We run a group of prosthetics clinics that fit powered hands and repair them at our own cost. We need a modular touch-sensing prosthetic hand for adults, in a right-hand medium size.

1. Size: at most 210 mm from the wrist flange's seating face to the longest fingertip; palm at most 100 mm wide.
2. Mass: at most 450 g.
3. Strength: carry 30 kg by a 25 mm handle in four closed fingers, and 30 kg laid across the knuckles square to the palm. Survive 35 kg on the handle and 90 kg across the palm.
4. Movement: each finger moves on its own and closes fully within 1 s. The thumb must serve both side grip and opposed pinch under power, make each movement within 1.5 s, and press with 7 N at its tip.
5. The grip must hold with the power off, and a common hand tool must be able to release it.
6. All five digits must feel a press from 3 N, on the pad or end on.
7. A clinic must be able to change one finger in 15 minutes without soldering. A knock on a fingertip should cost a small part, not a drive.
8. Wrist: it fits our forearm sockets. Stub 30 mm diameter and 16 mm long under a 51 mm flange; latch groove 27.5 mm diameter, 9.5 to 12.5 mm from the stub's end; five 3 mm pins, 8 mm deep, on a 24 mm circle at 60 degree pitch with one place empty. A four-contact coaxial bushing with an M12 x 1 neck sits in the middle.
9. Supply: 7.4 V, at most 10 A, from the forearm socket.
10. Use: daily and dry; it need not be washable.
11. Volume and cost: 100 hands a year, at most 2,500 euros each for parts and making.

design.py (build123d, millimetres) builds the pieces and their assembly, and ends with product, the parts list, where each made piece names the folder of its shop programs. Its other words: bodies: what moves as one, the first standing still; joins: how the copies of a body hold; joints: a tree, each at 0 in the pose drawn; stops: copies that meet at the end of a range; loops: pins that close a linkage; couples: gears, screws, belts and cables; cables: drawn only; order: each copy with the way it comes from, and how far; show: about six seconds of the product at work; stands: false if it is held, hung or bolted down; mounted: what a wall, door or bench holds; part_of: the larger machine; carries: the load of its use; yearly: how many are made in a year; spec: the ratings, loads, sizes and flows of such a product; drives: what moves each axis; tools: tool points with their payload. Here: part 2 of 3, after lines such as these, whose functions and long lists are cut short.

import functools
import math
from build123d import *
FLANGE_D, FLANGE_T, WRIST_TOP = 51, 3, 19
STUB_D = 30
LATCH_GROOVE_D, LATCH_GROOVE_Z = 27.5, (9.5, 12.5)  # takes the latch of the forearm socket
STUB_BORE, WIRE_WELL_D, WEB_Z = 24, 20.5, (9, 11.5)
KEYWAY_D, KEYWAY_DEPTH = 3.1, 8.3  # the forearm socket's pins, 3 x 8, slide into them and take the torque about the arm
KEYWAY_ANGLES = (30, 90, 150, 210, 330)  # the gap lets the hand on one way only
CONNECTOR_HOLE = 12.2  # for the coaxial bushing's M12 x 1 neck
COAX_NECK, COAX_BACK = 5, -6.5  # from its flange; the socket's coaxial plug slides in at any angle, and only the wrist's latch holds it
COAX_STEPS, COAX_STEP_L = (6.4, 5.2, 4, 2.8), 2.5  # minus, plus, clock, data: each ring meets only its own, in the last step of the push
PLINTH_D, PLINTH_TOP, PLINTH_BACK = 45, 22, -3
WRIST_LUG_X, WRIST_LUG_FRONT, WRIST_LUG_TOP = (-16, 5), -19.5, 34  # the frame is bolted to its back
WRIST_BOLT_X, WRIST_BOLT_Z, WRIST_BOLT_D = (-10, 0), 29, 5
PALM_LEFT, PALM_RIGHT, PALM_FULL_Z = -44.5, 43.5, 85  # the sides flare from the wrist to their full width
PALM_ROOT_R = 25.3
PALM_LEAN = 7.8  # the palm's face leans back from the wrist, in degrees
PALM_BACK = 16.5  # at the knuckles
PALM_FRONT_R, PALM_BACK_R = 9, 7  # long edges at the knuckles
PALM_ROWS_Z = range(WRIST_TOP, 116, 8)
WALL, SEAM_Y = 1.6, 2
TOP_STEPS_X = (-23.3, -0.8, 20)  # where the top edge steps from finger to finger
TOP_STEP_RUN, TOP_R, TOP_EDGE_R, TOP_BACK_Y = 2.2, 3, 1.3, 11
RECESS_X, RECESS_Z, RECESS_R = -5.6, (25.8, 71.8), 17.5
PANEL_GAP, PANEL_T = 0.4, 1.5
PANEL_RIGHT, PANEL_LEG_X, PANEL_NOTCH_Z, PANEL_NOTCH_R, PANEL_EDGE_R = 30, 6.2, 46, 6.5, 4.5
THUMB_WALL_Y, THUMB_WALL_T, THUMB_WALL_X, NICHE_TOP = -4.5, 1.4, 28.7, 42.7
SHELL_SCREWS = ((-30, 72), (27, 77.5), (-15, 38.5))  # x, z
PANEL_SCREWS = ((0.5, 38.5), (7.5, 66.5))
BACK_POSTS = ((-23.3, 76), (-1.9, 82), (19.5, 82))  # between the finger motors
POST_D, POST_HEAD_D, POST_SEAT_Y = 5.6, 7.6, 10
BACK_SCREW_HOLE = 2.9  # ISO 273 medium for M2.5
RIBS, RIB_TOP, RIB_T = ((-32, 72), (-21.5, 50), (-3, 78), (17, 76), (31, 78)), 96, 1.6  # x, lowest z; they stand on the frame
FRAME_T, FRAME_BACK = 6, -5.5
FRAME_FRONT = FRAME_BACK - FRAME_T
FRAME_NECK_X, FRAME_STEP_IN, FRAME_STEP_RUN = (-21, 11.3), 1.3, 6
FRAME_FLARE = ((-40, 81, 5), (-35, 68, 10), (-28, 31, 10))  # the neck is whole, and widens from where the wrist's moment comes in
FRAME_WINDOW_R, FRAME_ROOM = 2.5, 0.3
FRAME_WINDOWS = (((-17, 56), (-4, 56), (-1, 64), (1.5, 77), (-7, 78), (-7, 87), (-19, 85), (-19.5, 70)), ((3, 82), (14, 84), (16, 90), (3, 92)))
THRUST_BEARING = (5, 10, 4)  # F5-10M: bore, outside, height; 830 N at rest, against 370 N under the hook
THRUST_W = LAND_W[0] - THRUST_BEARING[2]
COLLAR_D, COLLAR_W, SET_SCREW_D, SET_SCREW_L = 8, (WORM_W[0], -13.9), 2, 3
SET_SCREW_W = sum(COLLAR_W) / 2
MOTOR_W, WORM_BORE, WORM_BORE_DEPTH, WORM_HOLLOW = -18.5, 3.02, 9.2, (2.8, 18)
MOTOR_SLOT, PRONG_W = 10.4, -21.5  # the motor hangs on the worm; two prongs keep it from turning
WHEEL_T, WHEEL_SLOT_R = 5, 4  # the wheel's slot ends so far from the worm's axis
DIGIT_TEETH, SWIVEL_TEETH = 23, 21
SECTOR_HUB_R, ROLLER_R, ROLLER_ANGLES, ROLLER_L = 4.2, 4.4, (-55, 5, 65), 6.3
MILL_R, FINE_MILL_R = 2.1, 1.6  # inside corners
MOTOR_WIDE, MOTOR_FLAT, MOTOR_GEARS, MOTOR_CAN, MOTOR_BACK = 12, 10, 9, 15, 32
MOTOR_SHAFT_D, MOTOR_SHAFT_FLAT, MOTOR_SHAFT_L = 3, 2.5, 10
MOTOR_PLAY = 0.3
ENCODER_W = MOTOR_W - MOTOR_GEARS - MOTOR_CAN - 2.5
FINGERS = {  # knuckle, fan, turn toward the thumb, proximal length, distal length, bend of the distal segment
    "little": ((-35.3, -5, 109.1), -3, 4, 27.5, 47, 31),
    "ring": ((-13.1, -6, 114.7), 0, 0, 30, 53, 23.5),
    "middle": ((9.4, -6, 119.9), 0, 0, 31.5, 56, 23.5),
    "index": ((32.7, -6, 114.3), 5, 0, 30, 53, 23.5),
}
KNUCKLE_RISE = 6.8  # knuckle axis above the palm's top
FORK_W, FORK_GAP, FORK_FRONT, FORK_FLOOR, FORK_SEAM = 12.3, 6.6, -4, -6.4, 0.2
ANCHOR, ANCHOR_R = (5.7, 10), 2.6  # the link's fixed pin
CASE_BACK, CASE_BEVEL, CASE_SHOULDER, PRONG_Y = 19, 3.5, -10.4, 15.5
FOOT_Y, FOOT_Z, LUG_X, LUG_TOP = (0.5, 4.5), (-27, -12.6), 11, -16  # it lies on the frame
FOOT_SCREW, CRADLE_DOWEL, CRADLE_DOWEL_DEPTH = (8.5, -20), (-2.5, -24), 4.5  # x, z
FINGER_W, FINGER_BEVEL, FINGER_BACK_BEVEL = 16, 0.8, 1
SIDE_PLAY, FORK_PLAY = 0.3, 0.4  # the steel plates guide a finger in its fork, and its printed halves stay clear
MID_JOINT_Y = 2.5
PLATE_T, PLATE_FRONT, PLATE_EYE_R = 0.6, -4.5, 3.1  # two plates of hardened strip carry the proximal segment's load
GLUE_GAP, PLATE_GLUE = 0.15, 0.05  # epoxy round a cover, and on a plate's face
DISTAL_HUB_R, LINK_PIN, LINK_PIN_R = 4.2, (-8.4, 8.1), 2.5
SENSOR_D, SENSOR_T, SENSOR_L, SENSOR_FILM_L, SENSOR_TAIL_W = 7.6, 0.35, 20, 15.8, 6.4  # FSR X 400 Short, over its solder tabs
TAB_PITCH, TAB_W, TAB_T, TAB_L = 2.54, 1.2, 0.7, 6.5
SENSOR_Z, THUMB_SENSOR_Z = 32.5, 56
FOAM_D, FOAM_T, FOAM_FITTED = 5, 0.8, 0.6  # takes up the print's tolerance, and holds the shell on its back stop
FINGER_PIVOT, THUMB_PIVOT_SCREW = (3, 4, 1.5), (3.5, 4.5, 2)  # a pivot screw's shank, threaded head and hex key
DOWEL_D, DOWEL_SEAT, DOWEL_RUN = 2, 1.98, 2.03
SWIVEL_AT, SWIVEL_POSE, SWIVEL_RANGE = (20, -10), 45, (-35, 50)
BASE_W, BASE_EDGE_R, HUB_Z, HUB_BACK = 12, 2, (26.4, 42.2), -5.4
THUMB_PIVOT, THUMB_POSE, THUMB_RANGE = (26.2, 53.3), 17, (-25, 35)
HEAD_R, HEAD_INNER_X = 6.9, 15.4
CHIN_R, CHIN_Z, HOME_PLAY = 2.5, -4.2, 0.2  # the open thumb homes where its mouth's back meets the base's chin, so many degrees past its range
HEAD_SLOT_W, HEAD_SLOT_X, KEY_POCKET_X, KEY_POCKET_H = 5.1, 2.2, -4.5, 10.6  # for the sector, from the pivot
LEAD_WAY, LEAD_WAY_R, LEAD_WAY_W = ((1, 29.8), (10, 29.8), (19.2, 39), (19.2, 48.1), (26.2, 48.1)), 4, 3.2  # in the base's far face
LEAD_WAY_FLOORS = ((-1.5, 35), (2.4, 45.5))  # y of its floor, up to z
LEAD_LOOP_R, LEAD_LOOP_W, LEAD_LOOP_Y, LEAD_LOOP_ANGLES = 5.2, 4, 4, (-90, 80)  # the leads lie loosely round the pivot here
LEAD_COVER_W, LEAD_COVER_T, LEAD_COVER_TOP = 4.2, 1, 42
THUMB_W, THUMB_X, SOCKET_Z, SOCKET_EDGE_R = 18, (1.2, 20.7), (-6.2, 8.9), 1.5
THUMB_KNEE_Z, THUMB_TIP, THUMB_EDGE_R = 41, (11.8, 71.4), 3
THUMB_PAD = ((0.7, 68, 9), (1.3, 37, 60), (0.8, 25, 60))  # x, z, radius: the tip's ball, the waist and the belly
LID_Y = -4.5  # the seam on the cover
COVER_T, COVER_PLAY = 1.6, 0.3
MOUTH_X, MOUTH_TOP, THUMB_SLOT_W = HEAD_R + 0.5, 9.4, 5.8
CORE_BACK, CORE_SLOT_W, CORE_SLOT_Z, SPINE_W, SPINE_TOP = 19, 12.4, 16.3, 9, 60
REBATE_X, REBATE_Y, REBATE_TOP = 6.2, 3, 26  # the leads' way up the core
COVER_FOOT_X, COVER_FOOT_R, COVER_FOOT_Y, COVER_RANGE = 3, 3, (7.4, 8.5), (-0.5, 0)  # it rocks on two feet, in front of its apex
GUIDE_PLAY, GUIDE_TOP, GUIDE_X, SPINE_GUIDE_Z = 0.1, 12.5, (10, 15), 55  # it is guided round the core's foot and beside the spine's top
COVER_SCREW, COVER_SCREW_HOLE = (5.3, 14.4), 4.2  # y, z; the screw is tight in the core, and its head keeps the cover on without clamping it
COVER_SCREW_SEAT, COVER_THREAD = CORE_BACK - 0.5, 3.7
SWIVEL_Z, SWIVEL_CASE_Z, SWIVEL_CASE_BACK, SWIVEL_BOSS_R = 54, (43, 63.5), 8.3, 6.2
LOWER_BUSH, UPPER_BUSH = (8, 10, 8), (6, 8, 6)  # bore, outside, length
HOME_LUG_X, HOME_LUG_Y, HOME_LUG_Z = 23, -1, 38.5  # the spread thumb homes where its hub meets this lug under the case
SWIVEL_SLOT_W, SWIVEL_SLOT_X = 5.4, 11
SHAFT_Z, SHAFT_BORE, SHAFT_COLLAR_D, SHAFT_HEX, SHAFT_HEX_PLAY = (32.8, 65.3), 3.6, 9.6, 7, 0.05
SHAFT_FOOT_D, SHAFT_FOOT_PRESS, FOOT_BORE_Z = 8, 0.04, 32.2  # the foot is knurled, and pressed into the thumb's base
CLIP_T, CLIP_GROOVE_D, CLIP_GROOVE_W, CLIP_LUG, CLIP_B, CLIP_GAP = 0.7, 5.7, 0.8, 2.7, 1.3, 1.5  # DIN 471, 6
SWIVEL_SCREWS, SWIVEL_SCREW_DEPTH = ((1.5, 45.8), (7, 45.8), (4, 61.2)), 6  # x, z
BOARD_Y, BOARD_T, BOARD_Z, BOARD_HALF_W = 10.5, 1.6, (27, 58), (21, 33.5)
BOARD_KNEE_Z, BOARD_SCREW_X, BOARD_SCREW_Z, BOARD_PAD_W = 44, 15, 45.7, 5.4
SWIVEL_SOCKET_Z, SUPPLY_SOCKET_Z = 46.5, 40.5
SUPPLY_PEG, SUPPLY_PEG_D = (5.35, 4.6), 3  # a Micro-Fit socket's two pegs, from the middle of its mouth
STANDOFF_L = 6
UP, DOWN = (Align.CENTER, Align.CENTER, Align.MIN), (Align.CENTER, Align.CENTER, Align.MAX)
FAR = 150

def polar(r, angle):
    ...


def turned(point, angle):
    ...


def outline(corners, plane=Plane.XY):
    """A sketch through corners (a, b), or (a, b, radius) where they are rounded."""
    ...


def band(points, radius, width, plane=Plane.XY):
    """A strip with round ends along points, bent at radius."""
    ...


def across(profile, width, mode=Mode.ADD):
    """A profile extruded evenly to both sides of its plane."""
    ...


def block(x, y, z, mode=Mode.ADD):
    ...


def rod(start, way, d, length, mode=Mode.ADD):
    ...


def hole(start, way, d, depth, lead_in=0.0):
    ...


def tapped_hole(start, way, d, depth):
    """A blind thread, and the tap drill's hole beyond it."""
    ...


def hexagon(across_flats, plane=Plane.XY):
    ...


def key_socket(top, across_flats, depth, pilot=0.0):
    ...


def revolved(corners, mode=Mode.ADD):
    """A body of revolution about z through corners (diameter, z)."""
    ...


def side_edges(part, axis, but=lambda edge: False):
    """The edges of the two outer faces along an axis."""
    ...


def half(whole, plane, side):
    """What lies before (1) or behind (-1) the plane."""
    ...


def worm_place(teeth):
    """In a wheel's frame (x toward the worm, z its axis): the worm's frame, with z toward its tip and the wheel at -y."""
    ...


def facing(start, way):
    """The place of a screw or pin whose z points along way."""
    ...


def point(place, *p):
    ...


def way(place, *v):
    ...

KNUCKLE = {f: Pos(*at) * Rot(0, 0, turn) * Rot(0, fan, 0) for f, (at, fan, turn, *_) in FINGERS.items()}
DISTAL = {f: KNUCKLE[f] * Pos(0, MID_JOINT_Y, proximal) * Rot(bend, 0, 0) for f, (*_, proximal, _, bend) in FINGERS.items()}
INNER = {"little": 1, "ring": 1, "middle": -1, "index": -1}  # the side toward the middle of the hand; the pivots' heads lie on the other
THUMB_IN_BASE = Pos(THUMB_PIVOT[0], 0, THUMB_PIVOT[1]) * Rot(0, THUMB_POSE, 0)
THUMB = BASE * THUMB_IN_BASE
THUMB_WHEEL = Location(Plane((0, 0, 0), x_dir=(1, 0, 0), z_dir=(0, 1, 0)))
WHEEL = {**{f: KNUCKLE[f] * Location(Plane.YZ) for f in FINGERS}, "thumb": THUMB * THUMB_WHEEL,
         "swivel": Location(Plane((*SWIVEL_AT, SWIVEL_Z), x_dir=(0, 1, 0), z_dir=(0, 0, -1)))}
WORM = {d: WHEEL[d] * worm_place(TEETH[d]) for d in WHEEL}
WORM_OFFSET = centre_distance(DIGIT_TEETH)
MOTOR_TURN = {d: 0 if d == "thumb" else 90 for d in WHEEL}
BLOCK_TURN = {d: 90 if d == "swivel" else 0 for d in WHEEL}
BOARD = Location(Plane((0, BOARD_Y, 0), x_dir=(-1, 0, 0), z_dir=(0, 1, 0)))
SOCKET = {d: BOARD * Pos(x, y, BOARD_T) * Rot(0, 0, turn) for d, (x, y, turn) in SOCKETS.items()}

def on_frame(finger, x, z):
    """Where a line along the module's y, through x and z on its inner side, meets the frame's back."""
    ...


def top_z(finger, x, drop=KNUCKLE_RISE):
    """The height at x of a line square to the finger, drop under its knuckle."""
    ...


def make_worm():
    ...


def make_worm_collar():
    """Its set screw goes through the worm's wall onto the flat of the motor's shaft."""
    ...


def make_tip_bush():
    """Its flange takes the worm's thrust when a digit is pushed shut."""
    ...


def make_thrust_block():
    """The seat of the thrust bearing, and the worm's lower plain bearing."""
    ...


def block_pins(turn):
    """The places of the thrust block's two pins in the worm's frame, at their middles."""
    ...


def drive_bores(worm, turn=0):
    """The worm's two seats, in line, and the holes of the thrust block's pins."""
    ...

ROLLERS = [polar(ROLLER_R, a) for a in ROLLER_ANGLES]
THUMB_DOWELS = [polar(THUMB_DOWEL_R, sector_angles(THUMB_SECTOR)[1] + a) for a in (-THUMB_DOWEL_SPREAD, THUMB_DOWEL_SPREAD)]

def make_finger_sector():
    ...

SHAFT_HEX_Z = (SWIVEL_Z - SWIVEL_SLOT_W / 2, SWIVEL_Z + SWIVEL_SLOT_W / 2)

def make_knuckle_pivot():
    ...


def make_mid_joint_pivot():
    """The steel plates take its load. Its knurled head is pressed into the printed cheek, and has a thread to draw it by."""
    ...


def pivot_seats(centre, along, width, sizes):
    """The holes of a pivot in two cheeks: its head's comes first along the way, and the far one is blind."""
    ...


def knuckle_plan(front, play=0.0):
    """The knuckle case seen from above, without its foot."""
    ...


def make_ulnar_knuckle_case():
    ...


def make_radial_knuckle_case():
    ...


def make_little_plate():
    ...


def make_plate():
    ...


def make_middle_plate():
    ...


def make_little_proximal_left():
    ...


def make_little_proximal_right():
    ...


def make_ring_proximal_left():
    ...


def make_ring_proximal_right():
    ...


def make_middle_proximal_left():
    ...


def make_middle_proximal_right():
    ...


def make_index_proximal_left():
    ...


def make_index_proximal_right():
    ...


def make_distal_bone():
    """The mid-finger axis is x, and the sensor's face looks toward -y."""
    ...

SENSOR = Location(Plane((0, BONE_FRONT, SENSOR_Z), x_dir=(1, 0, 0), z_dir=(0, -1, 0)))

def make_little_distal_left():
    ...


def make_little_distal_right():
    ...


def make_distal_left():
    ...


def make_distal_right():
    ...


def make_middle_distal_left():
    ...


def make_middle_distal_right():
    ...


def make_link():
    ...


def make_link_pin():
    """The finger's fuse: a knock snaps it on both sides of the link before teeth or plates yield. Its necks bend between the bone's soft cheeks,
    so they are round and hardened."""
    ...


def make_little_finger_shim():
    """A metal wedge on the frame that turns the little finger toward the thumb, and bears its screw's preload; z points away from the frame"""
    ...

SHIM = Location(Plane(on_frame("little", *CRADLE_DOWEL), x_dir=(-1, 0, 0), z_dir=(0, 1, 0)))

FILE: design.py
# ---------------------------------------------------------------- thumb

def base_side():
    """The thumb's base seen from the side; its hub runs on past its round back."""
    (low, high), (x, z) = HUB_Z, THUMB_PIVOT
    chin_x, chin_z = turned((MOUTH_X - CHIN_R, CHIN_Z), THUMB_RANGE[0] - HOME_PLAY - THUMB_POSE)
    slant = math.degrees(math.atan2(chin_z, chin_x) + math.acos((HEAD_R - CHIN_R) / math.hypot(chin_x, chin_z)))  # of the tangent from chin to head
    under, corner, (meet_x, meet_z) = z + chin_z - CHIN_R, x + chin_x + CHIN_R * math.tan(math.radians(45 + slant / 2)), polar(HEAD_R, slant)
    with BuildSketch() as side:
        add(outline([(HUB_BACK - 3, low), (11.8, low, 2.5), (22.6, 36.4, 4), (23, under, MILL_R), (corner, under, CHIN_R), (x + meet_x, z + meet_z),
                     (x, z + HEAD_R), (HEAD_INNER_X, z + HEAD_R, 7.5), (HEAD_INNER_X, high, 7), (HUB_BACK - 3, high)]))
        with Locations((x, z)):
            Circle(HEAD_R)
    return side.sketch


def lead_way(top, width, y):
    """The leads' way from the hub up to a height, drawn at y."""
    below = [p for p in LEAD_WAY if p[1] < top]
    (x0, z0), (x1, z1) = LEAD_WAY[len(below) - 1:len(below) + 1]
    return band([*below, (x0 + (x1 - x0) * (top - z0) / (z1 - z0), top)], LEAD_WAY_R, width, Plane.XZ.offset(-y))


def lead_pockets():
    """The floors of the cover's seat, of the loop round the pivot and of the leads' way, from the shallowest."""
    (first, last), plane = LEAD_LOOP_ANGLES, Plane.XZ.offset(-LEAD_LOOP_Y)
    with BuildSketch(plane) as loop:
        with BuildLine(mode=Mode.PRIVATE) as arc:
            CenterArc(THUMB_PIVOT, LEAD_LOOP_R, first, last - first)
        SlotArc(arc.wire(), LEAD_LOOP_W)
    return [lead_way(LEAD_COVER_TOP, LEAD_COVER_W, BASE_W / 2 - LEAD_COVER_T), loop.sketch, band(LEAD_WAY, LEAD_WAY_R, LEAD_WAY_W, plane),
            *(lead_way(top, LEAD_WAY_W, y) for y, top in LEAD_WAY_FLOORS[::-1])]


def make_thumb_base():
    (_, high), (x, z), face, slot = HUB_Z, THUMB_PIVOT, BASE_W / 2, HEAD_SLOT_W / 2
    wheel = THUMB_IN_BASE * THUMB_WHEEL
    with BuildPart() as base:
        across(Plane.XZ * base_side(), BASE_W)
        fillet(side_edges(base.part, Axis.Y, but=lambda e: e.center().X < HUB_BACK), BASE_EDGE_R)
        with BuildSketch():
            with Locations((HUB_BACK + face, 0)):
                Rectangle(20, 20, align=(Align.MAX, Align.CENTER))
                Circle(face + 0.01, mode=Mode.SUBTRACT)
        extrude(amount=FAR, mode=Mode.SUBTRACT)
        hole((0, 0, high), (0, 0, -1), SHAFT_FOOT_D, high - FOOT_BORE_Z, 0.3)
        hole((0, 0, high), (0, 0, -1), SHAFT_BORE, high - LEAD_WAY[0][1])
        block((x + HEAD_SLOT_X, FAR), (-slot, slot), (0, FAR), Mode.SUBTRACT)
        with BuildSketch(Plane.YZ.offset(x + KEY_POCKET_X)):
            with Locations((0, z)):
                RectangleRounded(HEAD_SLOT_W, KEY_POCKET_H, FINE_MILL_R)
        extrude(amount=2 * HEAD_R, mode=Mode.SUBTRACT)
        hole((x, -face, z), (0, 1, 0), THUMB_PIVOT_SCREW[0], BASE_W)
        for dowel in THUMB_DOWELS:
            hole(point(wheel, *dowel, -face), (0, 1, 0), DOWEL_SEAT, BASE_W)
        for pocket in lead_pockets():
            extrude(pocket, amount=BASE_W, dir=(0, 1, 0), mode=Mode.SUBTRACT)
    return base.part


def make_lead_cover():
    with BuildPart() as cover:
        extrude(lead_way(LEAD_COVER_TOP, LEAD_COVER_W - 2 * GLUE_GAP, BASE_W / 2 - LEAD_COVER_T), amount=LEAD_COVER_T - 0.1, dir=(0, 1, 0))
    return cover.part


SPINE_X = (THUMB_X[0] + COVER_T + FOAM_FITTED + SENSOR_T, WORM_OFFSET - MOTOR_SLOT / 2)
CORE_W, CORE_TOE_X = THUMB_W - 2 * (COVER_T + COVER_PLAY), THUMB_X[0] + COVER_T + GUIDE_PLAY
THUMB_SENSOR = Location(Plane((SPINE_X[0], 0, THUMB_SENSOR_Z), x_dir=(0, -1, 0), z_dir=(-1, 0, 0)))
TAB_POCKET_Z = (THUMB_SENSOR_Z + SENSOR_D / 2 - SENSOR_L - 2, THUMB_SENSOR_Z + SENSOR_D / 2 - SENSOR_L + TAB_L + 1)
TAB_POCKET_X = SPINE_X[0] + (TAB_T - SENSOR_T) / 2 + 0.2
THUMB_BACK_EDGE = ((THUMB_X[1] - 0.8, SOCKET_Z[0] - 5), (THUMB_X[1] + 0.2, SOCKET_Z[1] + 5))


def socket_side():
    """The thumb's socket seen from the side; its slopes run on past its top."""
    (inner, outer), (low, high) = THUMB_X, SOCKET_Z
    return outline([(-5, low, 5.5), (outer - 0.6, low, 3), (outer + 0.2, high + 5), (inner + 5.4, high + 5), (-5, 2.6, 4.5)])


def make_thumb_socket():
    """The fork on the thumb's pivot, the core that holds the drive, and the spine that carries the sensor."""
    (_, outer), (low, high), (front, spine), face = THUMB_X, SOCKET_Z, SPINE_X, THUMB_W / 2
    mouth, slot, prong = BASE_W / 2 + SIDE_PLAY, THUMB_SLOT_W / 2, CORE_SLOT_W / 2
    with BuildPart() as back_edges:
        across(outline([*THUMB_BACK_EDGE, *((-20, z) for _, z in THUMB_BACK_EDGE[::-1])], Plane.XZ), THUMB_W)
        fillet(side_edges(back_edges.part, Axis.Y, but=lambda e: e.center().X < outer - 3), THUMB_EDGE_R)
    with BuildPart() as socket:
        across(Plane.XZ * socket_side(), THUMB_W)
        fillet(side_edges(socket.part, Axis.Y, but=lambda e: e.center().Z > high + 4), SOCKET_EDGE_R)
        split(bisect_by=Plane.XY.offset(high), keep=Keep.BOTTOM)
        add(back_edges.part, mode=Mode.INTERSECT)
        across(outline([(CORE_TOE_X, high), (CORE_BACK, high), (CORE_BACK, -PRONG_W), (spine, -PRONG_W), (spine, SPINE_TOP, 1), (front, SPINE_TOP),
                        (front, GUIDE_TOP), (CORE_TOE_X, GUIDE_TOP)], Plane.XZ), CORE_W)
        extrude(outline([(-prong, CORE_SLOT_Z, MILL_R), (prong, CORE_SLOT_Z, MILL_R), (prong, SPINE_TOP), (-prong, SPINE_TOP)], Plane.YZ.offset(spine)),
                amount=20, mode=Mode.SUBTRACT)  # the motor lies on the spine, between two prongs
        for y in ((-face, -SPINE_W / 2), (SPINE_W / 2, face)):
            block((0, outer), y, (-PRONG_W, FAR), Mode.SUBTRACT)
        for side, x in ((mouth, MOUTH_X), (slot, WORM_OFFSET - WHEEL_SLOT_R)):  # for the base's head, and for the sector
            extrude(outline([(-side, low - 1), (side, low - 1), (side, MOUTH_TOP, MILL_R), (-side, MOUTH_TOP, MILL_R)], Plane.YZ.offset(x)), amount=-20,
                    mode=Mode.SUBTRACT)
        extrude(outline([(REBATE_Y, 0), (mouth, 0), (mouth, high), (face, high), (face, REBATE_TOP), (REBATE_Y, REBATE_TOP, MILL_R)],
                        Plane.YZ.offset(REBATE_X)), amount=-20, mode=Mode.SUBTRACT)
        block((0, TAB_POCKET_X), (-face, face), TAB_POCKET_Z, Mode.SUBTRACT)
        drive_bores(THUMB_WHEEL * worm_place(DIGIT_TEETH))
        pivot_seats((0, 0, 0), (0, 1, 0), THUMB_W, THUMB_PIVOT_SCREW)
        hole((CORE_BACK, *COVER_SCREW), (-1, 0, 0), COVER_SCREW_HOLE, CORE_BACK - COVER_SCREW_SEAT)
        tapped_hole((COVER_SCREW_SEAT, *COVER_SCREW), (-1, 0, 0), 2, COVER_THREAD)
    return socket.part


@functools.cache
def thumb_shell():
    """It stands on two feet on the socket and rocks on them between its guides, so that a press on its pad or tip loads the sensor."""
    (inner, outer), low, (tip_x, tip_z) = THUMB_X, SOCKET_Z[1] + COVER_PLAY, THUMB_TIP
    front, back, stop, top = inner + COVER_T, CORE_BACK + COVER_PLAY, SPINE_X[1], SPINE_TOP + 0.6
    with BuildPart() as shell:
        across(outline([(inner, low), (outer, low), (outer, THUMB_KNEE_Z, 14), (tip_x, tip_z, 3.6), *THUMB_PAD], Plane.XZ), THUMB_W)
        fillet(side_edges(shell.part, Axis.Y, but=lambda e: e.center().Z < low + 0.1), THUMB_EDGE_R)
        side = CORE_W / 2 + COVER_PLAY
        encoder, end, motor = 1 - ENCODER_W, MOTOR_BACK - MOTOR_W + 0.5, WORM_OFFSET + MOTOR_FLAT / 2 + COVER_PLAY
        for rear, z in ((back, THUMB_KNEE_Z - 3), (motor - 2, encoder)):  # round the core; beside the encoder, for its leads
            extrude(outline([(x, y, 0.8 if x > front else 0.4) for x, y in ((front, -side), (rear, -side), (rear, side), (front, side))], Plane.XY.offset(low)),
                    amount=z - low, mode=Mode.SUBTRACT)
        across(outline([(front, low), (back - 0.5, low), (back - 0.5, THUMB_KNEE_Z - 3), (motor, encoder), (motor - 1.2, end), (stop + 1.5, end + 2),
                        (stop, end + 4), (stop, top), (front, top)], Plane.XZ), MOTOR_WIDE + 0.8, Mode.SUBTRACT)  # the spine's back is the stop
        block((CORE_BACK + GUIDE_PLAY, back), (-SPINE_W / 2 + 1, REBATE_Y), (low, GUIDE_TOP))
        with BuildSketch(Plane.XZ) as foot:
            with Locations((COVER_FOOT_X, SOCKET_Z[1] + COVER_FOOT_R)):
                Circle(COVER_FOOT_R)
            with Locations((COVER_FOOT_X, low)):
                Rectangle(FAR, FAR, align=(Align.CENTER, Align.MIN), mode=Mode.SUBTRACT)
        for sign in (-1, 1):
            block(GUIDE_X, sorted((sign * (CORE_W / 2 + GUIDE_PLAY), sign * side)), (low, GUIDE_TOP))
            cheek, wall = sign * (SPINE_W / 2 + GUIDE_PLAY), sign * (MOTOR_WIDE / 2 + 0.6)
            extrude(outline([(wall, SPINE_GUIDE_Z - 2.5), (cheek, SPINE_GUIDE_Z), (cheek, top), (wall, top)], Plane.YZ.offset(front)), amount=stop + 2 - front)
            extrude(Pos(0, sign * COVER_FOOT_Y[0], 0) * foot.sketch, amount=COVER_FOOT_Y[1] - COVER_FOOT_Y[0], dir=(0, sign, 0))
        hole((outer, *COVER_SCREW), (-1, 0, 0), COVER_SCREW_HOLE, outer - COVER_SCREW_SEAT)
    return shell.part


def make_thumb_cover():
    return half(thumb_shell(), Plane.XZ.offset(-LID_Y), -1)


def make_thumb_cover_lid():
    return half(thumb_shell(), Plane.XZ.offset(-LID_Y), 1)


def swivel_plan(back=SWIVEL_CASE_BACK, *root_r):
    """The swivel case seen from above: the face that lies on the frame, and the boss round the shaft."""
    (x, y), r = SWIVEL_AT, SWIVEL_BOSS_R
    return outline([(x + PRONG_W, FRAME_BACK), (x - r, FRAME_BACK, *root_r), (x - r, y - r, r - 0.1), (x + r, y - r, r - 0.1), (x + r, back),
                    (x + PRONG_W, back)])


SWIVEL_STEP = (WORM["swivel"].position.Y + 1, SWIVEL_Z + MOTOR_SLOT / 2 + 1.3)  # y, z: room for the index finger's motor


def home_lug():
    """The lug seen from above: its front lies along the far side of the spread thumb's hub."""
    (x, y), angle = SWIVEL_AT, math.radians(SWIVEL_POSE + SWIVEL_RANGE[0] - HOME_PLAY)
    front = [(at, y + BASE_W / 2 / math.cos(angle) - (at - x) * math.tan(angle)) for at in (HOME_LUG_X, x + SWIVEL_BOSS_R)]
    return outline([*front, *((at, HOME_LUG_Y) for at, _ in front[::-1])], Plane.XY.offset(HOME_LUG_Z))


def make_swivel_case():
    """Holds the swivel's worm drive and shaft, and one side of the main board; drawn where it stands in the hand"""
    (low, high), (x, y), worm = SWIVEL_CASE_Z, SWIVEL_AT, WORM["swivel"]
    left, floor, pad = x + PRONG_W, worm.position.Y - WHEEL_SLOT_R, BOARD_PAD_W / 2
    with BuildPart() as case:
        extrude(Plane.XY.offset(low) * swivel_plan(), amount=high - low)
        extrude(home_lug(), amount=low - HOME_LUG_Z)
        block((-FAR, FAR), (SWIVEL_STEP[0], FAR), (SWIVEL_STEP[1], FAR), Mode.SUBTRACT)
        block((BOARD_SCREW_X - pad, BOARD_SCREW_X + pad), (0, BOARD_Y), (low, BOARD_SCREW_Z + pad))
        block((left, x + MOTOR_W + MOTOR_PLAY), (-FAR, FAR), (SWIVEL_Z - MOTOR_SLOT / 2, SWIVEL_Z + MOTOR_SLOT / 2), Mode.SUBTRACT)
        extrude(outline([(SWIVEL_SLOT_X, SHAFT_HEX_Z[0], MILL_R), (FAR, SHAFT_HEX_Z[0]), (FAR, SHAFT_HEX_Z[1]), (SWIVEL_SLOT_X, SHAFT_HEX_Z[1], MILL_R)],
                        Plane.XZ.offset(-floor)), amount=20, mode=Mode.SUBTRACT)
        drive_bores(worm, BLOCK_TURN["swivel"])
        hole((x, y, low), (0, 0, 1), LOWER_BUSH[1], SWIVEL_Z - low, 0.3)
        hole((x, y, high), (0, 0, -1), UPPER_BUSH[1], high - SWIVEL_Z, 0.3)
        for sx, sz in SWIVEL_SCREWS:
            tapped_hole((sx, FRAME_BACK, sz), (0, 1, 0), 2.5, SWIVEL_SCREW_DEPTH)
        tapped_hole((BOARD_SCREW_X, BOARD_Y, BOARD_SCREW_Z), (0, -1, 0), 2.5, SWIVEL_SCREW_DEPTH)
    return case.part


# ---------------------------------------------------------------- palm

def palm_front(z):
    return -PALM_ROOT_R + (z - WRIST_TOP) * math.tan(math.radians(PALM_LEAN))


def palm_row(z):
    """Left, right, front and back of the palm at z, and the radii of its front and back edges."""
    flare, rise = min((z - WRIST_TOP) / (PALM_FULL_Z - WRIST_TOP), 1), (z - WRIST_TOP) / (PALM_ROWS_Z[-1] - WRIST_TOP)
    late = 1.12 * flare ** 2 / (flare + 0.12)  # the thumb's side leaves the wrist upright
    round_r = PALM_ROOT_R - 0.5
    return (PALM_LEFT - (PALM_LEFT + PALM_ROOT_R) * (1 - flare) ** 3, PALM_RIGHT - (PALM_RIGHT - PALM_ROOT_R) * (1 - late) ** 4,
            palm_front(z), PALM_ROOT_R - (PALM_ROOT_R - PALM_BACK) * rise ** 2 * (3 - 2 * rise),
            PALM_FRONT_R + (round_r - PALM_FRONT_R) * (1 - rise) ** 2, PALM_BACK_R + (round_r - PALM_BACK_R) * (1 - rise) ** 2)


@functools.cache
def palm_loft(inset=0.0, face=None):
    """The skin from the round wrist to the flat knuckles, or a smaller one; with face, one whose front lies there."""
    with BuildPart() as skin:
        rows = []
        for z in PALM_ROWS_Z:
            left, right, front, back, front_r, back_r = palm_row(z)
            if face:
                front, front_r = face, min(SEAM_Y - face, back - back_r - face - 0.3)
            left, right, front, back = left + inset, right - inset, front + (inset - 0.4 if face else inset), back - inset
            rows.append(outline([(left, front, front_r - inset), (right, front, front_r - inset), (right, back, back_r - inset),
                                 (left, back, back_r - inset)], Plane.XY.offset(z)))
        loft(rows)
    return skin.part


def top_corners(drop, run, inward):
    """The stepped line under the four knuckles, from left to right; its steps stand inward, nearer to the higher finger."""
    fingers, corners = list(FINGERS), []
    for x, lower, upper in zip(TOP_STEPS_X, fingers, fingers[1:]):
        shift = math.copysign(inward, top_z(upper, x) - top_z(lower, x))
        corners += [(x + shift - run / 2, top_z(lower, x - run / 2, drop)), (x + shift + run / 2, top_z(upper, x + run / 2, drop))]
    return corners

@functools.cache
def palm_body(inset=0.0):
    drop, left, right = KNUCKLE_RISE + inset, PALM_LEFT - 0.4 + inset, PALM_RIGHT + 0.4 - inset
    top = [(left, 0), (left, top_z("little", left, drop), TOP_R - inset), *((x, z, TOP_R) for x, z in top_corners(drop, TOP_STEP_RUN, inset)),
           (right, top_z("index", right, drop), TOP_R - inset), (right, 0)]
    with BuildPart() as steps:
        across(outline(top, Plane.XZ), 80)
        if not inset:
            split(bisect_by=Plane((0, -PALM_ROOT_R - 0.1, WRIST_TOP), z_dir=(0, *polar(1, -PALM_LEAN))), keep=Keep.TOP)
            fillet([e for e in steps.faces().sort_by(Axis.Y)[0].edges() if e.center().Z > 1], TOP_EDGE_R)
    with BuildPart() as body:
        add(palm_loft(inset))
        add(steps.part, mode=Mode.INTERSECT)
        slope = [(-60, -60), (-60, top_z("little", -60, drop)), *((x, z, TOP_R + 0.2) for x, z in top_corners(drop, TOP_STEP_RUN + 0.6, inset)),
                 (60, top_z("index", 60, drop)), (60, -60)]
        extrude(outline(slope, Plane.XZ.offset(-TOP_BACK_Y + 0.4 * inset)), amount=55, dir=(0, 1, -1), both=True, mode=Mode.INTERSECT)  # the back falls away from the knuckles
    return body.part


def neck_notches(front, straight=False):
    """The cradles in the top wall. The backplate goes on straight, over a module that is turned."""
    for finger, (_, _, turn, *_) in FINGERS.items():
        (x, y), *corners = knuckle_plan(front, 0.15)
        flare = (CASE_BACK - front) * math.tan(math.radians(turn)) if straight else 0
        extrude(KNUCKLE[finger] * outline([(x - flare, y), *corners], Plane.XY.offset(FOOT_Z[1] - 2)), amount=12, mode=Mode.SUBTRACT)


def insert_bosses(spots, skin):
    for x, z in spots:
        rod((x, FRAME_FRONT, z), (0, -1, 0), 7, FRAME_FRONT - palm_front(z) - skin)
        hole((x, FRAME_FRONT, z), (0, -1, 0), 3.5, 4.55)


def make_palm_shell():
    low, high = RECESS_Z
    with BuildPart() as shell:
        add(palm_body())
        with BuildPart(mode=Mode.SUBTRACT):
            add(palm_body(WALL))
            for left, back in ((RECESS_X - WALL, WRIST_LUG_FRONT), (WRIST_LUG_X[1] + 0.5, FRAME_FRONT), (FRAME_NECK_X[1] + 0.5, FAR)):
                block((left, FAR), (-FAR, back - 0.4), (low - WALL, low + 1), Mode.SUBTRACT)  # floor of the thumb's recess
            block((THUMB_WALL_X, FAR), (-FAR, THUMB_WALL_Y + THUMB_WALL_T), (high - 1, high + WALL), Mode.SUBTRACT)  # its roof
            rim = [(RECESS_X - WALL, WRIST_LUG_TOP + 1), (FAR, WRIST_LUG_TOP + 1), (FAR, high + WALL), (RECESS_X - WALL, high + WALL, RECESS_R + WALL)]
            extrude(outline(rim, Plane.XZ.offset(-FRAME_FRONT)), amount=20, mode=Mode.SUBTRACT)  # its rim stands on the frame
        split(bisect_by=Plane.XZ.offset(-SEAM_Y), keep=Keep.TOP)
        across(outline([(RECESS_X, low), (FAR, low), (FAR, high), (RECESS_X, high, RECESS_R)], Plane.XZ), FAR, Mode.SUBTRACT)
        neck_notches(FORK_FRONT - 0.15)
        block(TOP_STEPS_X[1:], (FRAME_FRONT - FRAME_ROOM, 0), (RIB_TOP, top_z("middle", 0, -FOOT_Z[1]) + FRAME_ROOM), Mode.SUBTRACT)  # clears the frame's top
        for x, z in RIBS:
            across(outline([(FRAME_FRONT, z), (FRAME_FRONT, RIB_TOP), *((palm_front(at) + 1.4, at) for at in (RIB_TOP, z))], Plane.YZ.offset(x)), RIB_T)
        insert_bosses(SHELL_SCREWS, 1.2)
    return shell.part


def panel_sheet(inset):
    """All that lies behind the panel's face and inside its rounded right edge."""
    z, right = RECESS_Z[0], PANEL_RIGHT - inset
    with BuildPart() as sheet:
        front = palm_front(z) + inset
        extrude(outline([(-20, front), (right, front, PANEL_EDGE_R - inset), (right, 10), (-20, 10)], Plane.XY.offset(z)), amount=60,
                dir=(0, *polar(1, 90 - PALM_LEAN)))
    return sheet.part


def thumb_wall(high):
    """Closes the recess behind the thumb, with a niche for its hub"""
    low, (x, y), niche_r = RECESS_Z[0] + PANEL_GAP, SWIVEL_AT, BASE_W / 2 + 1.5
    zone = [(FRAME_NECK_X[1] + 0.5, low), (FAR, low), (FAR, high), (THUMB_WALL_X, high), (THUMB_WALL_X, NICHE_TOP),
            (FRAME_NECK_X[1] + 0.5, NICHE_TOP)]
    with BuildPart() as wall:
        add(palm_loft(0.4, THUMB_WALL_Y))
        add(palm_loft(0.4 + THUMB_WALL_T, THUMB_WALL_Y), mode=Mode.SUBTRACT)
        extrude(outline(zone, Plane.XZ.offset(0.2 - SEAM_Y)), amount=20, mode=Mode.INTERSECT)
        with BuildSketch(Plane.XY.offset(low)):
            with Locations((x, y)):
                Circle(niche_r + THUMB_WALL_T)
            with Locations((x, THUMB_WALL_Y + 0.2)):
                Rectangle(30, 10, align=(Align.CENTER, Align.MIN), mode=Mode.INTERSECT)
        extrude(amount=NICHE_TOP - low)
        hole((x, y, low), (0, 0, 1), 2 * niche_r, NICHE_TOP - low)
        block((HOME_LUG_X - PANEL_GAP, x + SWIVEL_BOSS_R + PANEL_GAP), (y, SEAM_Y), (HOME_LUG_Z - PANEL_GAP, NICHE_TOP), Mode.SUBTRACT)
    return wall.part


def make_thumb_panel():
    left, low, high = RECESS_X + PANEL_GAP, RECESS_Z[0] + 2 * PANEL_GAP, RECESS_Z[1] - PANEL_GAP
    with BuildPart() as panel:
        across(outline([(left, low, 0.6), (PANEL_LEG_X, low, 1), (PANEL_LEG_X, PANEL_NOTCH_Z, PANEL_NOTCH_R), (PANEL_RIGHT + 0.4, PANEL_NOTCH_Z, 1.8),
                        (PANEL_RIGHT + 0.4, high), (left, high, RECESS_R - PANEL_GAP)], Plane.XZ), 80)
        add(panel_sheet(0), mode=Mode.INTERSECT)
        face = panel.faces().filter_by(GeomType.PLANE).sort_by(Axis.Y)[0]
        fillet([e for e in face.edges() if e.center().X < PANEL_RIGHT - PANEL_EDGE_R - 0.1], 0.6)
        add(panel_sheet(PANEL_T), mode=Mode.SUBTRACT)
        split(bisect_by=Plane.XZ.offset(-THUMB_WALL_Y - 0.6), keep=Keep.TOP)
        add(thumb_wall(high))
        insert_bosses(PANEL_SCREWS, 0.9)
    return panel.part


def make_backplate():
    with BuildPart() as plate:
        add(palm_body())
        add(palm_body(WALL), mode=Mode.SUBTRACT)
        split(bisect_by=Plane.XZ.offset(-SEAM_Y), keep=Keep.BOTTOM)
        neck_notches(FOOT_Y[1], straight=True)
        for px, pz in BACK_POSTS:
            rod((px, FRAME_BACK, pz), (0, 1, 0), POST_D, POST_SEAT_Y - FRAME_BACK)
            back_screw_boss(px, pz, POST_SEAT_Y)
        for side in (-1, 1):
            back_screw_boss(side * BOARD_SCREW_X, BOARD_SCREW_Z, STANDOFF_TOP + WALL)
    return plate.part


STANDOFF_TOP = BOARD_Y + BOARD_T + STANDOFF_L


def back_screw_boss(x, z, seat):
    rod((x, seat - WALL, z), (0, 1, 0), POST_HEAD_D, palm_row(z)[3] - 1 - seat + WALL)
    hole((x, seat, z), (0, 1, 0), 5, 20)
    hole((x, seat, z), (0, -1, 0), BACK_SCREW_HOLE, seat - FRAME_BACK)


def frame_outline():
    (left, right), drop = FRAME_NECK_X, -FOOT_Z[1]
    steps = [(x, z, 2) for x, z in top_corners(drop, FRAME_STEP_RUN, FRAME_STEP_IN)]
    with BuildSketch() as plate:
        add(outline([(left, PLINTH_TOP, 1), (right, PLINTH_TOP, 1), (right, 73.5, 3), (31, 73.5, 4), (36, 87, 5), (36, top_z("index", 36, drop), 2),
                     *steps[::-1], (-39, top_z("little", -39, drop), 2), *FRAME_FLARE]))
        for window in FRAME_WINDOWS:
            add(outline([(x, z, FRAME_WINDOW_R) for x, z in window]), mode=Mode.SUBTRACT)
    return plate.sketch


def frame_holes():
    """Place, direction, size and kind of each hole."""
    back = [(Vector(x, FRAME_BACK, z), Vector(0, -1, 0), d, kind)
            for spots, d, kind in ((SHELL_SCREWS + PANEL_SCREWS + SWIVEL_SCREWS, 2.7, "clear"),
                                   ([(x, WRIST_BOLT_Z) for x in WRIST_BOLT_X], WRIST_BOLT_D + 0.3, "clear"),
                                   ([*BACK_POSTS, (-BOARD_SCREW_X, BOARD_SCREW_Z)], 2.5, "tapped")) for x, z in spots]
    cradles = [(on_frame(f, *spot), Vector(way(KNUCKLE[f], 0, -1, 0)), d, kind) for f in FINGERS
               for spot, d, kind in ((FOOT_SCREW, 2.5, "tapped"), (CRADLE_DOWEL, DOWEL_SEAT, "reamed"))]
    return back + cradles


def make_frame():
    """Carries the load from the fingers to the wrist"""
    with BuildPart() as frame:
        extrude(Plane.XZ.offset(-FRAME_BACK) * frame_outline(), amount=FRAME_T)
        for start, along, d, _ in frame_holes():
            hole(start - along * 0.5, along, d, FRAME_T + 1)
    return frame.part


def wrist_profile():
    """The wrist's outside as (diameter, z), from the stub's end."""
    under, edge = WRIST_TOP - FLANGE_T, 0.5
    return [(STUB_D - 2 * edge, 0), (STUB_D, edge), (STUB_D, LATCH_GROOVE_Z[0]), (LATCH_GROOVE_D, LATCH_GROOVE_Z[0]),
            (LATCH_GROOVE_D, LATCH_GROOVE_Z[1]), (STUB_D, LATCH_GROOVE_Z[1]),
            (STUB_D, under), (FLANGE_D - edge, under), (FLANGE_D, under + edge / 2), (FLANGE_D, WRIST_TOP)]


KEYWAYS = [polar(STUB_BORE / 2, a) for a in KEYWAY_ANGLES]


def make_wrist():
    with BuildPart() as wrist:
        revolved([(STUB_BORE + 1, 0), *wrist_profile(), (PLINTH_D, WRIST_TOP), (PLINTH_D, WRIST_LUG_TOP), (WIRE_WELL_D, WRIST_LUG_TOP),
                  (WIRE_WELL_D, WEB_Z[1]), (CONNECTOR_HOLE, WEB_Z[1]), (CONNECTOR_HOLE, WEB_Z[0]), (STUB_BORE, WEB_Z[0]), (STUB_BORE, 0.5)])
        with BuildPart(mode=Mode.SUBTRACT):
            block((-FAR, FAR), (-FAR, FAR), (PLINTH_TOP, FAR))
            block(WRIST_LUG_X, (WRIST_LUG_FRONT, FRAME_FRONT), (PLINTH_TOP, FAR), Mode.SUBTRACT)
        block((-FAR, FAR), (PLINTH_BACK, FAR), (WRIST_TOP, FAR), Mode.SUBTRACT)  # room for the supply's plug and wires
        for x in WRIST_BOLT_X:
            hole((x, FRAME_FRONT, WRIST_BOLT_Z), (0, -1, 0), WRIST_BOLT_D, FRAME_FRONT - WRIST_LUG_FRONT)
        for x, y in KEYWAYS:
            hole((x, y, 0), (0, 0, 1), KEYWAY_D, KEYWAY_DEPTH)
    return wrist.part


def board_corners():
    (low, high), (narrow, wide) = BOARD_Z, BOARD_HALF_W
    side = [(narrow, low), (wide - 1.5, BOARD_KNEE_Z - 2.5), (wide - 1.5, high - 6.5), (wide, high - 5), (wide, high)]
    return [*side, *((-x, y) for x, y in side[::-1])]


def make_main_board():
    with BuildPart() as board:
        extrude(outline(board_corners()), amount=BOARD_T)
        for side in (-1, 1):
            hole((side * BOARD_SCREW_X, BOARD_SCREW_Z, 0), (0, 0, 1), 2.7, BOARD_T)
            hole((side * SUPPLY_PEG[0], SUPPLY_SOCKET_Z + SUPPLY_PEG[1], 0), (0, 0, 1), SUPPLY_PEG_D, BOARD_T)
    return board.part


# ---------------------------------------------------------------- bought parts

@functools.cache
def make_gear_motor():
    end = -MOTOR_GEARS - MOTOR_CAN
    with BuildPart() as motor:
        Box(MOTOR_WIDE, MOTOR_FLAT, 1.5, align=DOWN)  # front plate
        with Locations((0, 0, 1 - MOTOR_GEARS)):
            Box(MOTOR_WIDE, MOTOR_FLAT, 1, align=DOWN)
        for side in (-1, 1):
            rod((side * (MOTOR_WIDE / 2 - 1.1), side * (1.1 - MOTOR_FLAT / 2), -0.5), (0, 0, -1), 2, MOTOR_GEARS - 1)  # posts between the plates
            hole((side * 4.5, 0, 0), (0, 0, -1), 1.6, 1.5)
        rod((-1.8, -1.8, 0.8 - MOTOR_GEARS), (0, 0, 1), 5.8, 3.2)  # a middle gear
        rod((0, 0, 0), (0, 0, 1), 4, 0.8)
        hole((0, 0, -2), (0, 0, 1), MOTOR_SHAFT_D + 0.06, 4)
        with BuildSketch(Plane.XY.offset(-MOTOR_GEARS)):
            Circle(MOTOR_WIDE / 2)
            Rectangle(MOTOR_WIDE + 1, MOTOR_FLAT, mode=Mode.INTERSECT)
        extrude(amount=-MOTOR_CAN)
        rod((0, 0, end), (0, 0, -1), 5, 1)  # rear bearing
        with Locations((-4, 0, end), (4, 0, end)):
            Box(0.4, 1.8, 3, align=DOWN)  # terminals
        with Locations((0, 0, end - 2)):
            Box(MOTOR_WIDE, MOTOR_FLAT, 1, align=DOWN)  # the encoder's board
        rod((0, 0, end - 2), (0, 0, -1), 1, 4)
        rod((0, 0, -MOTOR_BACK), (0, 0, 1), 7.6, 3)  # its magnet
    return motor.part


@functools.cache
def make_gear_motor_shaft():
    with BuildPart() as shaft:
        rod((0, 0, -4.5), (0, 0, 1), MOTOR_SHAFT_D, MOTOR_SHAFT_L + 4.5)
        block((-2, 2), (MOTOR_SHAFT_FLAT - MOTOR_SHAFT_D / 2, 2), (1, MOTOR_SHAFT_L), Mode.SUBTRACT)
        rod((0, 0, -4.5), (0, 0, 1), 7.4, 2.8)  # the last gear
    return shaft.part


def make_thrust_shaft_washer():
    """With the balls in their cage."""
    bore, outside, height = THRUST_BEARING
    with BuildPart() as washer:
        revolved([(bore, height), (outside - 0.2, height), (outside - 0.2, 0.7 * height), (outside - 0.6, 0.7 * height), (outside - 0.6, 0.3 * height + 0.03),
                  (bore + 0.6, 0.3 * height + 0.03), (bore + 0.6, 0.7 * height), (bore, 0.7 * height)])
    return washer.part


def make_thrust_housing_washer():
    bore, outside, height = THRUST_BEARING
    with BuildPart() as washer:
        revolved([(bore + 0.2, 0), (outside, 0), (outside, 0.3 * height), (bore + 0.2, 0.3 * height)])
    return washer.part


def make_wrapped_bush(bore, outside, length):
    with BuildPart() as bush:
        revolved([(bore + 0.4, 0), (outside - 0.4, 0), (outside, 0.6), (outside, length - 0.6), (outside - 0.4, length), (bore + 0.4, length),
                  (bore, length - 0.2), (bore, 0.2)])
    return bush.part


def make_circlip():
    inner = CLIP_GROOVE_D / 2
    with BuildPart() as ring:
        with BuildSketch():
            with Locations((0, 0.2 * CLIP_B)):
                Circle(inner + 0.8 * CLIP_B)
            with Locations((0, -0.6 * inner)):
                Rectangle(CLIP_GAP + 4.8, inner + CLIP_LUG, align=(Align.CENTER, Align.MAX))
            Circle(inner + CLIP_LUG, mode=Mode.INTERSECT)
            Circle(inner, mode=Mode.SUBTRACT)
            Rectangle(CLIP_GAP, 2 * CLIP_GROOVE_D, align=(Align.CENTER, Align.MAX), mode=Mode.SUBTRACT)
            with Locations((-2, -3.9), (2, -3.9)):
                Circle(0.6, mode=Mode.SUBTRACT)  # for the pliers
        extrude(amount=CLIP_T)
    return ring.part


def make_cap_screw(length, d=2.5):
    """ISO 4762"""
    head, key, edge = {2: (3.8, 1.5, 0.24), 2.5: (4.5, 2, 0.3), 5: (8.5, 4, 0.6)}[d]
    with BuildPart() as screw:
        revolved([(0, -length), (d - 2 * edge, -length), (d, edge - length), (d, 0), (head, 0), (head, 0.9 * d), (head - 0.16 * d, d), (0, d)])
        key_socket(d, key, 0.55 * d)
    return screw.part


def make_set_screw():
    """ISO 4026 M2 x 3"""
    with BuildPart() as screw:
        revolved([(0, -SET_SCREW_L), (0.76 * SET_SCREW_D, -SET_SCREW_L), (SET_SCREW_D, 0.24 - SET_SCREW_L), (SET_SCREW_D, 0), (0, 0)])
        key_socket(0, 0.9, 1.17)
    return screw.part


def make_dowel(length, edge=0.2):
    """2 m6"""
    with BuildPart() as pin:
        revolved([(0, 0), (DOWEL_D - 2 * edge, 0), (DOWEL_D, edge), (DOWEL_D, length - edge), (DOWEL_D - 2 * edge, length), (0, length)])
    return pin.part


def make_insert(d, length):
    with BuildPart() as insert:
        revolved([(d, 0), (d + 1, 0), (d + 1, -length), (d, -length)])
    return insert.part


def make_standoff(length):
    with BuildPart() as standoff:
        extrude(hexagon(5), amount=length)
        hole((0, 0, length), (0, 0, -1), 2.5, min(length - 2, 6))
        revolved([(0, 0), (1.9, 0), (1.9, -0.7), (2.5, -0.7), (2.5, -5.7), (1.9, -6), (0, -6)])
    return standoff.part


def make_touch_sensor():
    end = SENSOR_D / 2 - SENSOR_L
    with BuildPart() as sensor:
        with BuildSketch():
            Circle(SENSOR_D / 2)
            Rectangle(SENSOR_TAIL_W, SENSOR_FILM_L - SENSOR_D / 2, align=(Align.CENTER, Align.MAX))
        extrude(amount=SENSOR_T)
        with Locations((-TAB_PITCH / 2, end, SENSOR_T / 2), (TAB_PITCH / 2, end, SENSOR_T / 2)):
            Box(TAB_W, TAB_L, TAB_T, align=(Align.CENTER, Align.MIN, Align.CENTER))
    return sensor.part


def make_foam_dot():
    with BuildPart() as dot:
        rod((0, 0, SENSOR_T), (0, 0, 1), FOAM_D, FOAM_T)
    return dot.part


# width, depth and height of the socket, and how far its plug stands out: PicoBlade 8, PicoBlade 6 and Micro-Fit 6
DIGIT_PLUG, SWIVEL_PLUG, WRIST_PLUG = (11.75, 5.5, 3.5, 1.2), (9.25, 5.5, 3.5, 1.2), (21.65, 9.9, 4.4, 6.1)


def plug_face(width, height):
    """A plug's section, with the rib that keys it."""
    w = width / 2 - 0.6
    return outline([(-w, 0.5), (w, 0.5), (w, height - 1), (w - 1, height - 1), (w - 1, height - 0.5), (1 - w, height - 0.5), (1 - w, height - 1),
                    (-w, height - 1)], Plane.XZ)


def make_socket(width, depth, height, _):
    """Lies on z = 0 with its mouth at y = 0, toward +y."""
    with BuildPart() as socket:
        block((-width / 2, width / 2), (-depth, 0), (0, height))
        extrude(plug_face(width, height), amount=depth - 2, mode=Mode.SUBTRACT)
    return socket.part


def make_plug(width, depth, height, grip):
    with BuildPart() as plug:
        extrude(plug_face(width, height), amount=depth - 2)
        block((-width / 2, width / 2), (0, grip), (0.3, height - 0.2))
    return plug.part


def make_connector_shell():
    """The coaxial bushing of a quick-disconnect wrist: its flange lies on z = 0, and the plug comes from +z."""
    with BuildPart() as shell:
        revolved([(9.6, COAX_BACK), (12, COAX_BACK), (12, -2), (15, -2), (15, 0), (12, 0), (12, COAX_NECK - 0.4), (11.2, COAX_NECK), (9.6, COAX_NECK)])
    return shell.part


CONNECTOR_PINS, CUP_Z = [polar(4.1, angle) for angle in (-15, -165, -65, -115)], COAX_BACK - 2


def make_connector_insert():
    with BuildPart() as insert:
        rod((0, 0, COAX_BACK), (0, 0, 1), 9.6, COAX_NECK - COAX_BACK)
        for k, d in enumerate(COAX_STEPS):
            hole((0, 0, COAX_NECK - k * COAX_STEP_L), (0, 0, -1), d, COAX_STEP_L, 0.3 if k else 0.5)
        add(make_connector_pins(), mode=Mode.SUBTRACT)
    return insert.part


@functools.cache
def make_connector_pins():
    """A contact ring in each step of the bore, with its tail and solder cup."""
    with BuildPart() as pins:
        for k, (d, (x, y)) in enumerate(zip(COAX_STEPS, CONNECTOR_PINS)):
            z = COAX_NECK - k * COAX_STEP_L - 1.3
            rod((0, 0, z - 0.7), (0, 0, 1), d + 0.6, 1.4)
            rod((x, y, z), (-x, -y, 0), 0.8, 4)
            hole((0, 0, z - 0.7), (0, 0, 1), d, 1.4)
            rod((x, y, z + 0.6), (0, 0, -1), 1, z + 0.6 - COAX_BACK)
            rod((x, y, CUP_Z), (0, 0, 1), 1.8, COAX_BACK - CUP_Z)
    return pins.part


def make_connector_nut():
    with BuildPart() as nut:
        with BuildSketch():
            RegularPolygon(7, 6, major_radius=False)
            Circle(6.04, mode=Mode.SUBTRACT)
        extrude(amount=2)
    return nut.part


CONNECTOR = Pos(0, 0, WEB_Z[1]) * Rot(180, 0, 0)


if __name__ == "__main__":
    ULNAR, RADIAL, TWINS = ("little", "ring"), ("middle", "index"), ("ring", "index")
    dowel, roller = {n: make_dowel(n) for n in (6, 8, 10, 12)}, make_dowel(ROLLER_L, 0.1)
    cap_screw, wrist_screw, set_screw = {n: make_cap_screw(n) for n in (5, 8, 10, 20)}, make_cap_screw(14, WRIST_BOLT_D), make_set_screw()
    insert, sensor, foam, standoff = make_insert(2.5, 4), make_touch_sensor(), make_foam_dot(), make_standoff(STANDOFF_L)
    collar, tip_bush, thrust_block = make_worm_collar(), make_tip_bush(), make_thrust_block()
    shaft_washer, housing_washer = make_thrust_shaft_washer(), make_thrust_housing_washer()
    knuckle_pivot, mid_pivot, radial_case, bone = make_knuckle_pivot(), make_mid_joint_pivot(), make_radial_knuckle_case(), make_distal_bone()
    little_plate, plate, middle_plate = make_little_plate(), make_plate(), make_middle_plate()
    distal_left, distal_right, link_bar, link_pin = make_distal_left(), make_distal_right(), make_link(), make_link_pin()
    socket, plug = make_socket(*DIGIT_PLUG), make_plug(*DIGIT_PLUG)
    motor_at, plate_z = {d: WORM[d] * Pos(0, 0, MOTOR_W) for d in WORM}, (-WHEEL_T / 2 - PLATE_T, WHEEL_T / 2)
    sensor_at = [*(DISTAL[f] * SENSOR for f in FINGERS), THUMB * THUMB_SENSOR]
    assembly = Compound(children=[
        Location() * make_wrist(),  # Wrist-1
        CONNECTOR * make_connector_shell(),  # Wrist connector shell-1
        CONNECTOR * make_connector_insert(),  # Wrist connector insert-1
        CONNECTOR * make_connector_pins(),  # Wrist connector pins-1
        CONNECTOR * Pos(0, 0, WEB_Z[1] - WEB_Z[0]) * make_connector_nut(),  # Wrist connector nut-1
        *[facing((x, FRAME_BACK, WRIST_BOLT_Z), (0, 1, 0)) * wrist_screw for x in WRIST_BOLT_X],  # Wrist screw
        Location() * make_frame(),  # Frame-1
        *[facing(on_frame(f, *CRADLE_DOWEL), way(KNUCKLE[f], 0, 1, 0)) * Pos(0, 0, -CRADLE_DOWEL_DEPTH) * dowel[8] for f in FINGERS],  # Cradle dowel
        SHIM * make_little_finger_shim(),  # Little finger shim-1
        Location() * make_palm_shell(),  # Palm shell-1
        Location() * make_thumb_panel(),  # Thumb panel-1
        Location() * make_backplate(),  # Backplate-1
        *[facing((x, FRAME_FRONT, z), (0, 1, 0)) * insert for x, z in SHELL_SCREWS + PANEL_SCREWS],  # Insert
        *[facing((x, FRAME_BACK, z), (0, 1, 0)) * cap_screw[10] for x, z in SHELL_SCREWS + PANEL_SCREWS],  # Shell screw
        *[facing((x, POST_SEAT_Y, z), (0, 1, 0)) * cap_screw[20] for x, z in BACK_POSTS],  # Long backplate screw
        *[facing((side * BOARD_SCREW_X, STANDOFF_TOP + WALL, BOARD_SCREW_Z), (0, 1, 0)) * cap_screw[5] for side in (-1, 1)],  # Short backplate screw
        BOARD * make_main_board(),  # Main board-1
        facing((-BOARD_SCREW_X, FRAME_BACK, BOARD_SCREW_Z), (0, 1, 0)) * make_standoff(BOARD_Y - FRAME_BACK),  # Board post-1
        *[facing((side * BOARD_SCREW_X, BOARD_Y + BOARD_T, BOARD_SCREW_Z), (0, 1, 0)) * standoff for side in (-1, 1)],  # Standoff
        *[SOCKET[d] * socket for d in (*FINGERS, "thumb")],  # Digit socket
        *[SOCKET[d] * plug for d in (*FINGERS, "thumb")],  # Digit plug
        SOCKET["swivel"] * make_socket(*SWIVEL_PLUG),  # Swivel socket-1
        SOCKET["swivel"] * make_plug(*SWIVEL_PLUG),  # Swivel plug-1
        SOCKET["wrist"] * make_socket(*WRIST_PLUG),  # Supply socket-1
        SOCKET["wrist"] * make_plug(*WRIST_PLUG),  # Supply plug-1
        *[WORM[d] * make_worm() for d in WORM],  # Worm
        *[WORM[d] * collar for d in WORM],  # Worm collar
        *[WORM[d] * facing((0, MOTOR_SHAFT_FLAT - MOTOR_SHAFT_D / 2 + SET_SCREW_L, SET_SCREW_W), (0, 1, 0)) * set_screw for d in WORM],  # Worm set screw
        *[WORM[d] * tip_bush for d in WORM],  # Tip bush
        *[WORM[d] * thrust_block for d in WORM],  # Thrust block
        *[WORM[d] * pin * Pos(0, 0, -4) * dowel[8] for d in WORM for pin in block_pins(BLOCK_TURN[d])],  # Block pin
        *[WORM[d] * Pos(0, 0, THRUST_W) * shaft_washer for d in WORM],  # Thrust bearing shaft washer
        *[WORM[d] * Pos(0, 0, THRUST_W) * housing_washer for d in WORM],  # Thrust bearing housing washer
        *[motor_at[f] * Rot(0, 0, MOTOR_TURN[f]) * make_gear_motor() for f in FINGERS],  # Finger motor
        *[motor_at[f] * make_gear_motor_shaft() for f in FINGERS],  # Finger motor shaft
        motor_at["thumb"] * Rot(0, 0, MOTOR_TURN["thumb"]) * make_gear_motor(),  # Thumb motor-1
        motor_at["thumb"] * make_gear_motor_shaft(),  # Thumb motor shaft-1
        motor_at["swivel"] * Rot(0, 0, MOTOR_TURN["swivel"]) * make_gear_motor(),  # Swivel motor-1
        motor_at["swivel"] * make_gear_motor_shaft(),  # Swivel motor shaft-1
        *[KNUCKLE[f] * make_ulnar_knuckle_case() for f in ULNAR],  # Ulnar knuckle case
        *[KNUCKLE[f] * radial_case for f in RADIAL],  # Radial knuckle case
        *[KNUCKLE[f] * facing((INNER[f] * FOOT_SCREW[0], FOOT_Y[1], FOOT_SCREW[1]), (0, 1, 0)) * cap_screw[8] for f in FINGERS if f != "little"],  # Retaining screw
        KNUCKLE["little"] * facing((FOOT_SCREW[0], FOOT_Y[1], FOOT_SCREW[1]), (0, 1, 0)) * cap_screw[10],  # Long retaining screw-1
        *[KNUCKLE[f] * facing((-INNER[f] * FORK_W / 2, 0, 0), (-INNER[f], 0, 0)) * knuckle_pivot for f in FINGERS],  # Knuckle pivot
        *[KNUCKLE[f] * facing((-INNER[f] * FINGER_W / 2, MID_JOINT_Y, FINGERS[f][3]), (-INNER[f], 0, 0)) * mid_pivot for f in FINGERS],  # Mid joint pivot
        *[KNUCKLE[f] * facing((-6, *ANCHOR), (1, 0, 0)) * dowel[12] for f in FINGERS],  # Anchor pin
        *[DISTAL[f] * facing((0, *LINK_PIN), (1, 0, 0)) * link_pin for f in FINGERS],  # Link pin
        *[WHEEL[f] * make_finger_sector() for f in FINGERS],  # Finger sector
        *[WHEEL[f] * Pos(x, y, -ROLLER_L / 2) * roller for f in FINGERS for x, y in ROLLERS],  # Sector roller
        *[WHEEL["little"] * Pos(0, 0, z) * little_plate for z in plate_z],  # Little plate
        *[WHEEL[f] * Pos(0, 0, z) * plate for f in TWINS for z in plate_z],  # Plate
        *[WHEEL["middle"] * Pos(0, 0, z) * middle_plate for z in plate_z],  # Middle plate
        KNUCKLE["little"] * make_little_proximal_left(),  # Little proximal left-1
        KNUCKLE["little"] * make_little_proximal_right(),  # Little proximal right-1
        KNUCKLE["ring"] * make_ring_proximal_left(),  # Ring proximal left-1
        KNUCKLE["ring"] * make_ring_proximal_right(),  # Ring proximal right-1
        KNUCKLE["middle"] * make_middle_proximal_left(),  # Middle proximal left-1
        KNUCKLE["middle"] * make_middle_proximal_right(),  # Middle proximal right-1
        KNUCKLE["index"] * make_index_proximal_left(),  # Index proximal left-1
        KNUCKLE["index"] * make_index_proximal_right(),  # Index proximal right-1
        *[DISTAL[f] * bone for f in FINGERS],  # Distal bone
        DISTAL["little"] * make_little_distal_left(),  # Little distal left-1
        DISTAL["little"] * make_little_distal_right(),  # Little distal right-1
        *[DISTAL[f] * distal_left for f in TWINS],  # Distal left
        *[DISTAL[f] * distal_right for f in TWINS],  # Distal right
        DISTAL["middle"] * make_middle_distal_left(),  # Middle distal left-1
        DISTAL["middle"] * make_middle_distal_right(),  # Middle distal right-1
